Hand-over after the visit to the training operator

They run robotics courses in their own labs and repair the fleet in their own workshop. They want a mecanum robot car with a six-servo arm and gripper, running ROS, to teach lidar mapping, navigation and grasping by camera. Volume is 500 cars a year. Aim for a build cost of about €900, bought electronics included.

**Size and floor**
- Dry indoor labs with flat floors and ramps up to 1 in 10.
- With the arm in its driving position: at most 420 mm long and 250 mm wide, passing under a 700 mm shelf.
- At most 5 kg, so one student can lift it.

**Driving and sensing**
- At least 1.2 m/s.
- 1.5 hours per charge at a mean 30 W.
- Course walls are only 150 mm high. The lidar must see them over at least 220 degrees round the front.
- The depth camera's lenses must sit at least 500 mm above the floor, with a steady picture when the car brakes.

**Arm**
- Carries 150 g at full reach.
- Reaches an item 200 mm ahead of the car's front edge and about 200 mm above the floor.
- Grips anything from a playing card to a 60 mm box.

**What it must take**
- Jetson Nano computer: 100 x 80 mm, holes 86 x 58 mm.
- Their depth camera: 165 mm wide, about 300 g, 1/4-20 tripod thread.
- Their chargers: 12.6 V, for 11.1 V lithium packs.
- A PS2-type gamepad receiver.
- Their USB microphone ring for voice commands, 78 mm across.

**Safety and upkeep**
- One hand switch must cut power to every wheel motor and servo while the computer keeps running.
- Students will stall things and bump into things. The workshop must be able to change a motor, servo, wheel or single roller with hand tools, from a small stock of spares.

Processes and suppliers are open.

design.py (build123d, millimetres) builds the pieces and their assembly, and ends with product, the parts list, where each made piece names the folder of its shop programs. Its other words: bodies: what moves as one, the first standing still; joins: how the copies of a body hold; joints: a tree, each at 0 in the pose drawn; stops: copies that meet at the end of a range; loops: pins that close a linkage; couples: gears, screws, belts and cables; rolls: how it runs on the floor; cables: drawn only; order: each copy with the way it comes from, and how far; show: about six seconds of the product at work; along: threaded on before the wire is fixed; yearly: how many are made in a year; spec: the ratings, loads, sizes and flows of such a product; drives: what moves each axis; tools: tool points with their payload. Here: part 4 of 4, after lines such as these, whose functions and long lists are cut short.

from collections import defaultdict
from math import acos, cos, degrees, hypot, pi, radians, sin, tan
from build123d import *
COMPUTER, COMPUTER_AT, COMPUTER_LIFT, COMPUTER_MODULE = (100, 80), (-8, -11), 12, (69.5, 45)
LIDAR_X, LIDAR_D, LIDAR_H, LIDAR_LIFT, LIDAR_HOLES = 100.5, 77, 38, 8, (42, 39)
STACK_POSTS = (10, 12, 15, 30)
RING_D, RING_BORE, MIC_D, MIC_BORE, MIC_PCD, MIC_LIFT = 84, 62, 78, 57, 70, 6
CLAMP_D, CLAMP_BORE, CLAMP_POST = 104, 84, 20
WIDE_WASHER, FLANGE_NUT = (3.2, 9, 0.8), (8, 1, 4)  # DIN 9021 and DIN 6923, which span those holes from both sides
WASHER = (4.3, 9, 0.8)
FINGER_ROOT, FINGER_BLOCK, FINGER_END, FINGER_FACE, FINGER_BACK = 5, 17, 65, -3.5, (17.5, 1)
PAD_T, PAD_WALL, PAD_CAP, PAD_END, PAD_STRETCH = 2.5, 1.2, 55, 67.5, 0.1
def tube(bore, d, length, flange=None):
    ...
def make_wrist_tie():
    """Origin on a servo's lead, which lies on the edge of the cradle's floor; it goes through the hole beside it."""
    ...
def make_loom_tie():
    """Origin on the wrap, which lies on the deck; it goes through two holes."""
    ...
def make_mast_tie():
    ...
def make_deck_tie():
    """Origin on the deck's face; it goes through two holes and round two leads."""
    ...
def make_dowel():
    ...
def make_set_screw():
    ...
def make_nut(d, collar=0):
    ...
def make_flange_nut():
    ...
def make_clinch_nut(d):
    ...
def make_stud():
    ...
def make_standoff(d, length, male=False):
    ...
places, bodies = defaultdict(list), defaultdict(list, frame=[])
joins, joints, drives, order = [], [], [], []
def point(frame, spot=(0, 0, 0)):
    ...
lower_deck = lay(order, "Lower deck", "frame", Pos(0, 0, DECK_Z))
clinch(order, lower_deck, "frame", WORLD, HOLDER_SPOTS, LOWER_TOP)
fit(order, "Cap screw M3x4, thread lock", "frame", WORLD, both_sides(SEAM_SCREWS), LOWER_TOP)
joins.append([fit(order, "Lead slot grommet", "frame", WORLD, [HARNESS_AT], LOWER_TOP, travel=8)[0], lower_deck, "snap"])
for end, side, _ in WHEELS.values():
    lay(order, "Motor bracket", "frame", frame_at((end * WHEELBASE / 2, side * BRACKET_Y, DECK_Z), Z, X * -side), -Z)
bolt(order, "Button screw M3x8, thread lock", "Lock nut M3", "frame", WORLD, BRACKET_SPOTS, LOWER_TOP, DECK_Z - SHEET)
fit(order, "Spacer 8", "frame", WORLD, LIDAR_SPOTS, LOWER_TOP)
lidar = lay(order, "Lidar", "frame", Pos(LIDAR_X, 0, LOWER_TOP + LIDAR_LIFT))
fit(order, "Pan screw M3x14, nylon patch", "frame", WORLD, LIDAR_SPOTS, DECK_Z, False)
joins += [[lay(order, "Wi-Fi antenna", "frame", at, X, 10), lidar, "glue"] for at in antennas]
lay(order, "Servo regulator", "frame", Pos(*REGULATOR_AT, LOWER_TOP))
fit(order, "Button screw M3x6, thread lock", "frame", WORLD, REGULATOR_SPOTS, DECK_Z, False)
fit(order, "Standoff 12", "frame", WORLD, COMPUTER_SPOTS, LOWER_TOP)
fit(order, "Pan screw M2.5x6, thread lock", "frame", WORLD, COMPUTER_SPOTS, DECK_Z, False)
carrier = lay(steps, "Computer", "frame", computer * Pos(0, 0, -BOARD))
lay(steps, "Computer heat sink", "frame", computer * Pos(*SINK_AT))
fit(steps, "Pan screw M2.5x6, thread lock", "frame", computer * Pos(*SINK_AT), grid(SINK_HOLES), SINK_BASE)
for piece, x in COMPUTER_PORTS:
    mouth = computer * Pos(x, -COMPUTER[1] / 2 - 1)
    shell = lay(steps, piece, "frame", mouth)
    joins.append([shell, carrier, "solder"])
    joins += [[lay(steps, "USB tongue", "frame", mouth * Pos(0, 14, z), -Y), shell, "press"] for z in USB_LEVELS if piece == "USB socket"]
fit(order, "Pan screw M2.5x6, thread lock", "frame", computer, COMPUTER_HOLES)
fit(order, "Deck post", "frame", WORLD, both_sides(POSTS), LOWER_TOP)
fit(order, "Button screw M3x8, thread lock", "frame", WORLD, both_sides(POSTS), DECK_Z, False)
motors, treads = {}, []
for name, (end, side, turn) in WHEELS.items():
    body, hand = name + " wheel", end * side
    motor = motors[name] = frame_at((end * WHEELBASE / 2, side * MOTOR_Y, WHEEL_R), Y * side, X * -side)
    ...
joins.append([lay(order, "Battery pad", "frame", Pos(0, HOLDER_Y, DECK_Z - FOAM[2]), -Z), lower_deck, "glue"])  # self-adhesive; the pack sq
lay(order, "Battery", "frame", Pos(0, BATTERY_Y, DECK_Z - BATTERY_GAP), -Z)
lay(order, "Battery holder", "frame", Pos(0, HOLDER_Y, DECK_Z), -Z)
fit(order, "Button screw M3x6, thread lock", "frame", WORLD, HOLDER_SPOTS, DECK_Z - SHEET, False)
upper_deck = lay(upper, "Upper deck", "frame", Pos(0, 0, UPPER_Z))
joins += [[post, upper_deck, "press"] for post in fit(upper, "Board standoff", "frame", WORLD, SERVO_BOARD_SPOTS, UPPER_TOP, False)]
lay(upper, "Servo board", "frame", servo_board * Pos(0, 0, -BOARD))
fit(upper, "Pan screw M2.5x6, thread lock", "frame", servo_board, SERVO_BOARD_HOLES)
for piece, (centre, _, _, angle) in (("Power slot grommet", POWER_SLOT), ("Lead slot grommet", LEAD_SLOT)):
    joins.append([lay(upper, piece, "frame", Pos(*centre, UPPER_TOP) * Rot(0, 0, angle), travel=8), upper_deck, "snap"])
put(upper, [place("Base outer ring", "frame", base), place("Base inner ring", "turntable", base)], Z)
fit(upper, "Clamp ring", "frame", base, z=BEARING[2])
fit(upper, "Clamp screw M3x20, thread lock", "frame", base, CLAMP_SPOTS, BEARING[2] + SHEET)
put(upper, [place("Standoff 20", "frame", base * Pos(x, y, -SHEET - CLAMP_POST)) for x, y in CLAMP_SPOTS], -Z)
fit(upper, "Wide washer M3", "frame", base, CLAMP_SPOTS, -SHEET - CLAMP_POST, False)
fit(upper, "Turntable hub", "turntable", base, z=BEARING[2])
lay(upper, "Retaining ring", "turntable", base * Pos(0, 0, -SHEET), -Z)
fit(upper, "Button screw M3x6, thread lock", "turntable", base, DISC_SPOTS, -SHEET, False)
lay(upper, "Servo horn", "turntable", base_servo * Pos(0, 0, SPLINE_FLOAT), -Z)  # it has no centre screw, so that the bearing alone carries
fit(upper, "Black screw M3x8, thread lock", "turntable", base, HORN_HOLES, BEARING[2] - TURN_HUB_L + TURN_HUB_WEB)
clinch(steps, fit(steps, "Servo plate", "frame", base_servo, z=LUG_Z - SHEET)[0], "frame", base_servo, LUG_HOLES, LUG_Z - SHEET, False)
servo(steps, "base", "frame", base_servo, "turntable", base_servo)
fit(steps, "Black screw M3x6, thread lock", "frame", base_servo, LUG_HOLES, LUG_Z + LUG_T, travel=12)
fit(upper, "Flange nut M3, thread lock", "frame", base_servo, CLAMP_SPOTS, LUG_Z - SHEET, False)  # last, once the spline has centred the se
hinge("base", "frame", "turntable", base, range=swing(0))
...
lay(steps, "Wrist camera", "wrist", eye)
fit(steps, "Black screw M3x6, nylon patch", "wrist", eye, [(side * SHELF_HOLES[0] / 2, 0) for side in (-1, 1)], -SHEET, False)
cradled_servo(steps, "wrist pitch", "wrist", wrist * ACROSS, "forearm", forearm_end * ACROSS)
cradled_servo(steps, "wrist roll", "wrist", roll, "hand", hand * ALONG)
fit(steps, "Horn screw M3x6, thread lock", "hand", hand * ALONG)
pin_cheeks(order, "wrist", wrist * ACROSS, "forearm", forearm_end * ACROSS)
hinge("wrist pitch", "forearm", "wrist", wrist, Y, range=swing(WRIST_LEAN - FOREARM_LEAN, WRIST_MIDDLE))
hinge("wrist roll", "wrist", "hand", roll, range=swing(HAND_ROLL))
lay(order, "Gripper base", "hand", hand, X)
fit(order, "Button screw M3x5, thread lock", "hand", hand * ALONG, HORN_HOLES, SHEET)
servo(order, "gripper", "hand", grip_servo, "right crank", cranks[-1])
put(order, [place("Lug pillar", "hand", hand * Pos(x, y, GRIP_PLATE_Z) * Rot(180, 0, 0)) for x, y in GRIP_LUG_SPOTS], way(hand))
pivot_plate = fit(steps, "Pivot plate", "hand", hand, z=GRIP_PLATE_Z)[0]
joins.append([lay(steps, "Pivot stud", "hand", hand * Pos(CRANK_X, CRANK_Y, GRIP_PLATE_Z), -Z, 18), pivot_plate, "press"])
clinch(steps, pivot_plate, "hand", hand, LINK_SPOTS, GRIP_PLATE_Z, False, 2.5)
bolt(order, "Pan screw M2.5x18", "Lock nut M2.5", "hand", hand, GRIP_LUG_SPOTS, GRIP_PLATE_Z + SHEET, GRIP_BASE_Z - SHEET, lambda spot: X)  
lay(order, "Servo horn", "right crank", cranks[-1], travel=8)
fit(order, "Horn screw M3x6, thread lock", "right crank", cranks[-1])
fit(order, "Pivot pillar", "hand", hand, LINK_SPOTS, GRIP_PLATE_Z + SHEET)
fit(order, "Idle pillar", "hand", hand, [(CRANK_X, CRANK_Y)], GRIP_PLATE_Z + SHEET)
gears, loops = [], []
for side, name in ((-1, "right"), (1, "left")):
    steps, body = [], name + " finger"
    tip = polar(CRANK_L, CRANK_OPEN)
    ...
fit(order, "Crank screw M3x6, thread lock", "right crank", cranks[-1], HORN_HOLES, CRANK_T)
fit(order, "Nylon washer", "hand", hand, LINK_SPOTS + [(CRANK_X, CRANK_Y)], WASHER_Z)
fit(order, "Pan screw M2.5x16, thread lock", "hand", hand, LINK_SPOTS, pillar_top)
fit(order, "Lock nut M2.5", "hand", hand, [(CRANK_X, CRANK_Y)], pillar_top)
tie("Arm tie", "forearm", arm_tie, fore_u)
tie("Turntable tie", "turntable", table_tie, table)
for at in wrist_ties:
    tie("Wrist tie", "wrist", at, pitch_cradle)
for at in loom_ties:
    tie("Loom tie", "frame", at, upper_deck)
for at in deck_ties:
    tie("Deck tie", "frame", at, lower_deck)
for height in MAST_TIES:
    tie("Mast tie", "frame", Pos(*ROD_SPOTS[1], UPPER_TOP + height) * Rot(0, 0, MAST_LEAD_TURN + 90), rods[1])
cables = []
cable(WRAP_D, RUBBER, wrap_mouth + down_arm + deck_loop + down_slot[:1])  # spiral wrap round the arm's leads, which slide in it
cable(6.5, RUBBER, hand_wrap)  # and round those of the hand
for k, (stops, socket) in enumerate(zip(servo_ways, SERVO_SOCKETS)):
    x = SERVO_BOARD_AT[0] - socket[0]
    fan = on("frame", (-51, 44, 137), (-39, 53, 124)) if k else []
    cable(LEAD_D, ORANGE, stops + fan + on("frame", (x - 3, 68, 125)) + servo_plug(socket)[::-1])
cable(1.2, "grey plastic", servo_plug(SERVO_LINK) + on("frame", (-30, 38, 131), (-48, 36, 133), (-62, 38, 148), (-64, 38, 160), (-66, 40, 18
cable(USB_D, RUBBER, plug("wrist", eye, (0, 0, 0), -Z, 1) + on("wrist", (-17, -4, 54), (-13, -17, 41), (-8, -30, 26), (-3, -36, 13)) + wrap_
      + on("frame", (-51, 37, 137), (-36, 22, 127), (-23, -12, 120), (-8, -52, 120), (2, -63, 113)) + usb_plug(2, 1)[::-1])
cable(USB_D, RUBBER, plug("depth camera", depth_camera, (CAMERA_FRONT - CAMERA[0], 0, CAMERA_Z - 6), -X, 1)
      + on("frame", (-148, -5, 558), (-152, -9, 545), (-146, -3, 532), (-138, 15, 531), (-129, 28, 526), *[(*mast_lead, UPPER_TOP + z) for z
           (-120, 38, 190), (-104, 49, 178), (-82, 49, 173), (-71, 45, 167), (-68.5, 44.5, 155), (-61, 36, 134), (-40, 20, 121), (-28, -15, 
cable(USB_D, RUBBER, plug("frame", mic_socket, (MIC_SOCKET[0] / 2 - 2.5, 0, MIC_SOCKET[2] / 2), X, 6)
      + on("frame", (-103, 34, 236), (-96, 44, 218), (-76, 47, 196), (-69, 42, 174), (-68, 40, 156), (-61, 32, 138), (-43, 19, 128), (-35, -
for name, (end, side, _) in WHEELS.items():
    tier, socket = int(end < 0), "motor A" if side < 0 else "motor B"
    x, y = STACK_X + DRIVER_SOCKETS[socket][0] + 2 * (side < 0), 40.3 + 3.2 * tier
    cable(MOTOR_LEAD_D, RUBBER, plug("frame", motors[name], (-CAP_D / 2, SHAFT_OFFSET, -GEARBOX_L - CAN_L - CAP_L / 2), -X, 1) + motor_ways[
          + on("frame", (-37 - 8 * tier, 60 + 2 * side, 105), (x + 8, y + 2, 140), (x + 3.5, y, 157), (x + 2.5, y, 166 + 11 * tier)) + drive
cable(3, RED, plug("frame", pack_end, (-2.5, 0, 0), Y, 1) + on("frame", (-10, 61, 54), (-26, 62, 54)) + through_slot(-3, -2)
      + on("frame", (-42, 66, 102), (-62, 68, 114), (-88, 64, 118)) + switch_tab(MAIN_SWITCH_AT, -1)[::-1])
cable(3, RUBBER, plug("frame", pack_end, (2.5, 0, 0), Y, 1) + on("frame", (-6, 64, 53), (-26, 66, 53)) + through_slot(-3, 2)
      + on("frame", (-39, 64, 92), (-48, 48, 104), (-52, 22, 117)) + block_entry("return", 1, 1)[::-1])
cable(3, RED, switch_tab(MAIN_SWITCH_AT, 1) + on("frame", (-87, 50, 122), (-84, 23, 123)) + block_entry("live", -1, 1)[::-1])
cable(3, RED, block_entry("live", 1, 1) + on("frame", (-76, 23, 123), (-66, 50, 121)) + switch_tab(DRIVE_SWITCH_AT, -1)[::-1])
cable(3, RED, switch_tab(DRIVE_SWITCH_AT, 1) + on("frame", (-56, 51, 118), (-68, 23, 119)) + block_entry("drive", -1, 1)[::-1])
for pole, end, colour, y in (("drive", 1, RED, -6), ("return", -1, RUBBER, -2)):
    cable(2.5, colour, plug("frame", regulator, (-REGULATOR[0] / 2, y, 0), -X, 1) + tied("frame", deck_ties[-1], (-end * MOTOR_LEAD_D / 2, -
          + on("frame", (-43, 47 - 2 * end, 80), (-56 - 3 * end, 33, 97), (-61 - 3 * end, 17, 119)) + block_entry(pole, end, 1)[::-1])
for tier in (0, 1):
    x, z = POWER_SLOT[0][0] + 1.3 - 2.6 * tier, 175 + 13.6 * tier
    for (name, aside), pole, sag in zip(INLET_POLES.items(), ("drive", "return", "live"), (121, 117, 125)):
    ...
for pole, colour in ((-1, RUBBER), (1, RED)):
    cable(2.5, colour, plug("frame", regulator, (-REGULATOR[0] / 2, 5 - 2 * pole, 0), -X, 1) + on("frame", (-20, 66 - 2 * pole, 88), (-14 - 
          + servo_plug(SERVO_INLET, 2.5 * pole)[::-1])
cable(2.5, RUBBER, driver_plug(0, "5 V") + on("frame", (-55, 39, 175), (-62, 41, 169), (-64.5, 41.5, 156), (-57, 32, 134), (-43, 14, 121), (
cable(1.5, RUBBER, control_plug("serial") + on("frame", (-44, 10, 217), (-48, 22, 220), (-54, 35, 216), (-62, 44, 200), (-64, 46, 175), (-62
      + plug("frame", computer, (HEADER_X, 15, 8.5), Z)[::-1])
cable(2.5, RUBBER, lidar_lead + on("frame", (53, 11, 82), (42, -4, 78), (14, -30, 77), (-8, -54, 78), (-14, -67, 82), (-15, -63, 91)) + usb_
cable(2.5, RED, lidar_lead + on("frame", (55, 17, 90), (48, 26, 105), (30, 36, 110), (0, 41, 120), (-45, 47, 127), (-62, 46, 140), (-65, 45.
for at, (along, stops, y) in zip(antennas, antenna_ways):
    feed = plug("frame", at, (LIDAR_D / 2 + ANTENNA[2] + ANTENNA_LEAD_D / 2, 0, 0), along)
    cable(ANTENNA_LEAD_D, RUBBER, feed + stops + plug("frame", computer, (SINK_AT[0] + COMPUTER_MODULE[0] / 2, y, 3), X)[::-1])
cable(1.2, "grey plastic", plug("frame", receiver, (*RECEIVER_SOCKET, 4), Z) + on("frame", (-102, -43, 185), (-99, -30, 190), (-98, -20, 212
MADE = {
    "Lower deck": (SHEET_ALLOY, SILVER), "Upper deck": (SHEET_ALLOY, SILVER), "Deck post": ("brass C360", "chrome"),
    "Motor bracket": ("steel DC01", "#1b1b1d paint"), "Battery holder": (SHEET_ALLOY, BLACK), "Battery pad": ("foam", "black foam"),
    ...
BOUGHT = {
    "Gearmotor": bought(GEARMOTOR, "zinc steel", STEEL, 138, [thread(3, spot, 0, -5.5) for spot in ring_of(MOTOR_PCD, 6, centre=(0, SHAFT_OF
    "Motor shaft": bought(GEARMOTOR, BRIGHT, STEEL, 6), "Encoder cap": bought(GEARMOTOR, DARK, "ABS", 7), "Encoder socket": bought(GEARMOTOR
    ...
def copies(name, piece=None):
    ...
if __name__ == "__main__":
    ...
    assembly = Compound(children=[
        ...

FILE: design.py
        *copies("Wrist tie", make_wrist_tie()),  # Wrist tie
        *copies("Loom tie", make_loom_tie()),  # Loom tie
        *copies("Mast tie", make_mast_tie()),  # Mast tie
        *copies("Deck tie", make_deck_tie()),  # Deck tie
        *copies("Spacer 8", tube(3.2, 5, LIDAR_LIFT)),  # Spacer 8
        *copies("Standoff 6", make_standoff(2.5, MIC_LIFT)),  # Standoff 6
        *copies("Standoff 10", make_standoff(2.5, STACK_POSTS[0])),  # Standoff 10
        *copies("Standoff 12", make_standoff(2.5, COMPUTER_LIFT)),  # Standoff 12
        *copies("Standoff 20", make_standoff(3, CLAMP_POST, True)),  # Standoff 20
        *copies("Stack post 12", make_standoff(2.5, STACK_POSTS[1], True)),  # Stack post 12
        *copies("Stack post 15", make_standoff(2.5, STACK_POSTS[2], True)),  # Stack post 15
        *copies("Stack post 30", make_standoff(2.5, STACK_POSTS[3], True)),  # Stack post 30
        *copies("Button screw M3x5, thread lock"),  # Button screw M3x5, thread lock
        *copies("Button screw M3x6, thread lock"),  # Button screw M3x6, thread lock
        *copies("Button screw M3x8, thread lock"),  # Button screw M3x8, thread lock
        *copies("Button screw M3x10"),  # Button screw M3x10
        *copies("Cap screw M3x4, thread lock"),  # Cap screw M3x4, thread lock
        *copies("Black screw M3x5, thread lock"),  # Black screw M3x5, thread lock
        *copies("Black screw M3x6, thread lock"),  # Black screw M3x6, thread lock
        *copies("Black screw M3x8, thread lock"),  # Black screw M3x8, thread lock
        *copies("Horn screw M3x6, thread lock"),  # Horn screw M3x6, thread lock
        *copies("Crank screw M3x6, thread lock"),  # Crank screw M3x6, thread lock
        *copies("Idler screw M3x8, thread lock"),  # Idler screw M3x8, thread lock
        *copies("Motor screw M3x6, thread lock"),  # Motor screw M3x6, thread lock
        *copies("Hub screw M3x8, thread lock"),  # Hub screw M3x8, thread lock
        *copies("Roller axle M2x35, thread lock"),  # Roller axle M2x35, thread lock
        *copies("Rod screw M4x10, thread lock"),  # Rod screw M4x10, thread lock
        *copies("Clamp screw M3x20, thread lock"),  # Clamp screw M3x20, thread lock
        *copies("Pan screw M3x14, nylon patch"),  # Pan screw M3x14, nylon patch
        *copies("Black screw M3x6, nylon patch"),  # Black screw M3x6, nylon patch
        *copies("Pan screw M2.5x4, thread lock"),  # Pan screw M2.5x4, thread lock
        *copies("Pan screw M2.5x5, thread lock"),  # Pan screw M2.5x5, thread lock
        *copies("Pan screw M2.5x6, thread lock"),  # Pan screw M2.5x6, thread lock
        *copies("Pan screw M2.5x16, thread lock"),  # Pan screw M2.5x16, thread lock
        *copies("Pan screw M2.5x18"),  # Pan screw M2.5x18
        *copies("Pan screw M2.5x25"),  # Pan screw M2.5x25
        *copies("Set screw M3x4, thread lock", make_set_screw()),  # Set screw M3x4, thread lock
        *copies("Hub dowel", make_dowel()),  # Hub dowel
        *copies("Nut M2", make_nut(2)),  # Nut M2
        *copies("Black nut M3", make_nut(3)),  # Black nut M3
        *copies("Flange nut M3, thread lock", make_flange_nut()),  # Flange nut M3, thread lock
        *copies("Lock nut M3", make_nut(3, 1.6)),  # Lock nut M3
        *copies("Lock nut M2.5", make_nut(2.5, 0.75)),  # Lock nut M2.5
        *copies("Clinch nut M3", make_clinch_nut(3)),  # Clinch nut M3
        *copies("Clinch nut M2.5", make_clinch_nut(2.5)),  # Clinch nut M2.5
        *copies("Pivot stud", make_stud()),  # Pivot stud
        *copies("Nylon washer", tube(*WASHER)),  # Nylon washer
        *copies("Wide washer M3", tube(*WIDE_WASHER)),  # Wide washer M3
    ])

product = {
    "name": "Mecanum ROS robot car with six-servo arm",
    "yearly": 500,
    "pieces": {**{name: {"folder": name.lower().replace(" ", "_"), "material": material, "finish": finish} for name, (material, finish) in MADE.items()}, **BOUGHT},
    "bodies": bodies,
    "joins": joins,
    "joints": joints,
    "stops": end_stops,
    "loops": loops,
    "couples": [{"follows": "left crank", "drive": "gripper", "ratio": 1, "between": gears[::-1]}],
    "drives": drives,
    "tools": [{"on": "Finger pad-1", "at": point(places["Finger pad"][0], (PAD_CAP, FINGER_FACE - PAD_T, 0)), "payload_kg": 0.15}],
    "rolls": {"along": [1, 0, 0], "wheels": treads},
    "cables": cables,
    "order": order,
    "show": [
        {"move": {"roll": 240, "base": 35, "gripper": 25}, "seconds": 1.3},
        {"move": {"shoulder": 85, "elbow": 25, "wrist pitch": -60, "wrist roll": 45}, "seconds": 1.3},
        {"move": {"gripper": -35}, "seconds": 0.6},
        {"move": {"shoulder": 10, "elbow": -20, "wrist pitch": -10, "wrist roll": -60, "base": -60}, "seconds": 1.5},
        {"move": {"gripper": 0}, "seconds": 0.4},
        {"move": {"roll": 0, "base": 0, "shoulder": 0, "elbow": 0, "wrist pitch": 0, "wrist roll": 0}, "seconds": 1.3},
    ],
    "spec": {"grams": 4000, "volts": 11.1, "watts": 30, "run_hours": 1.5},
}
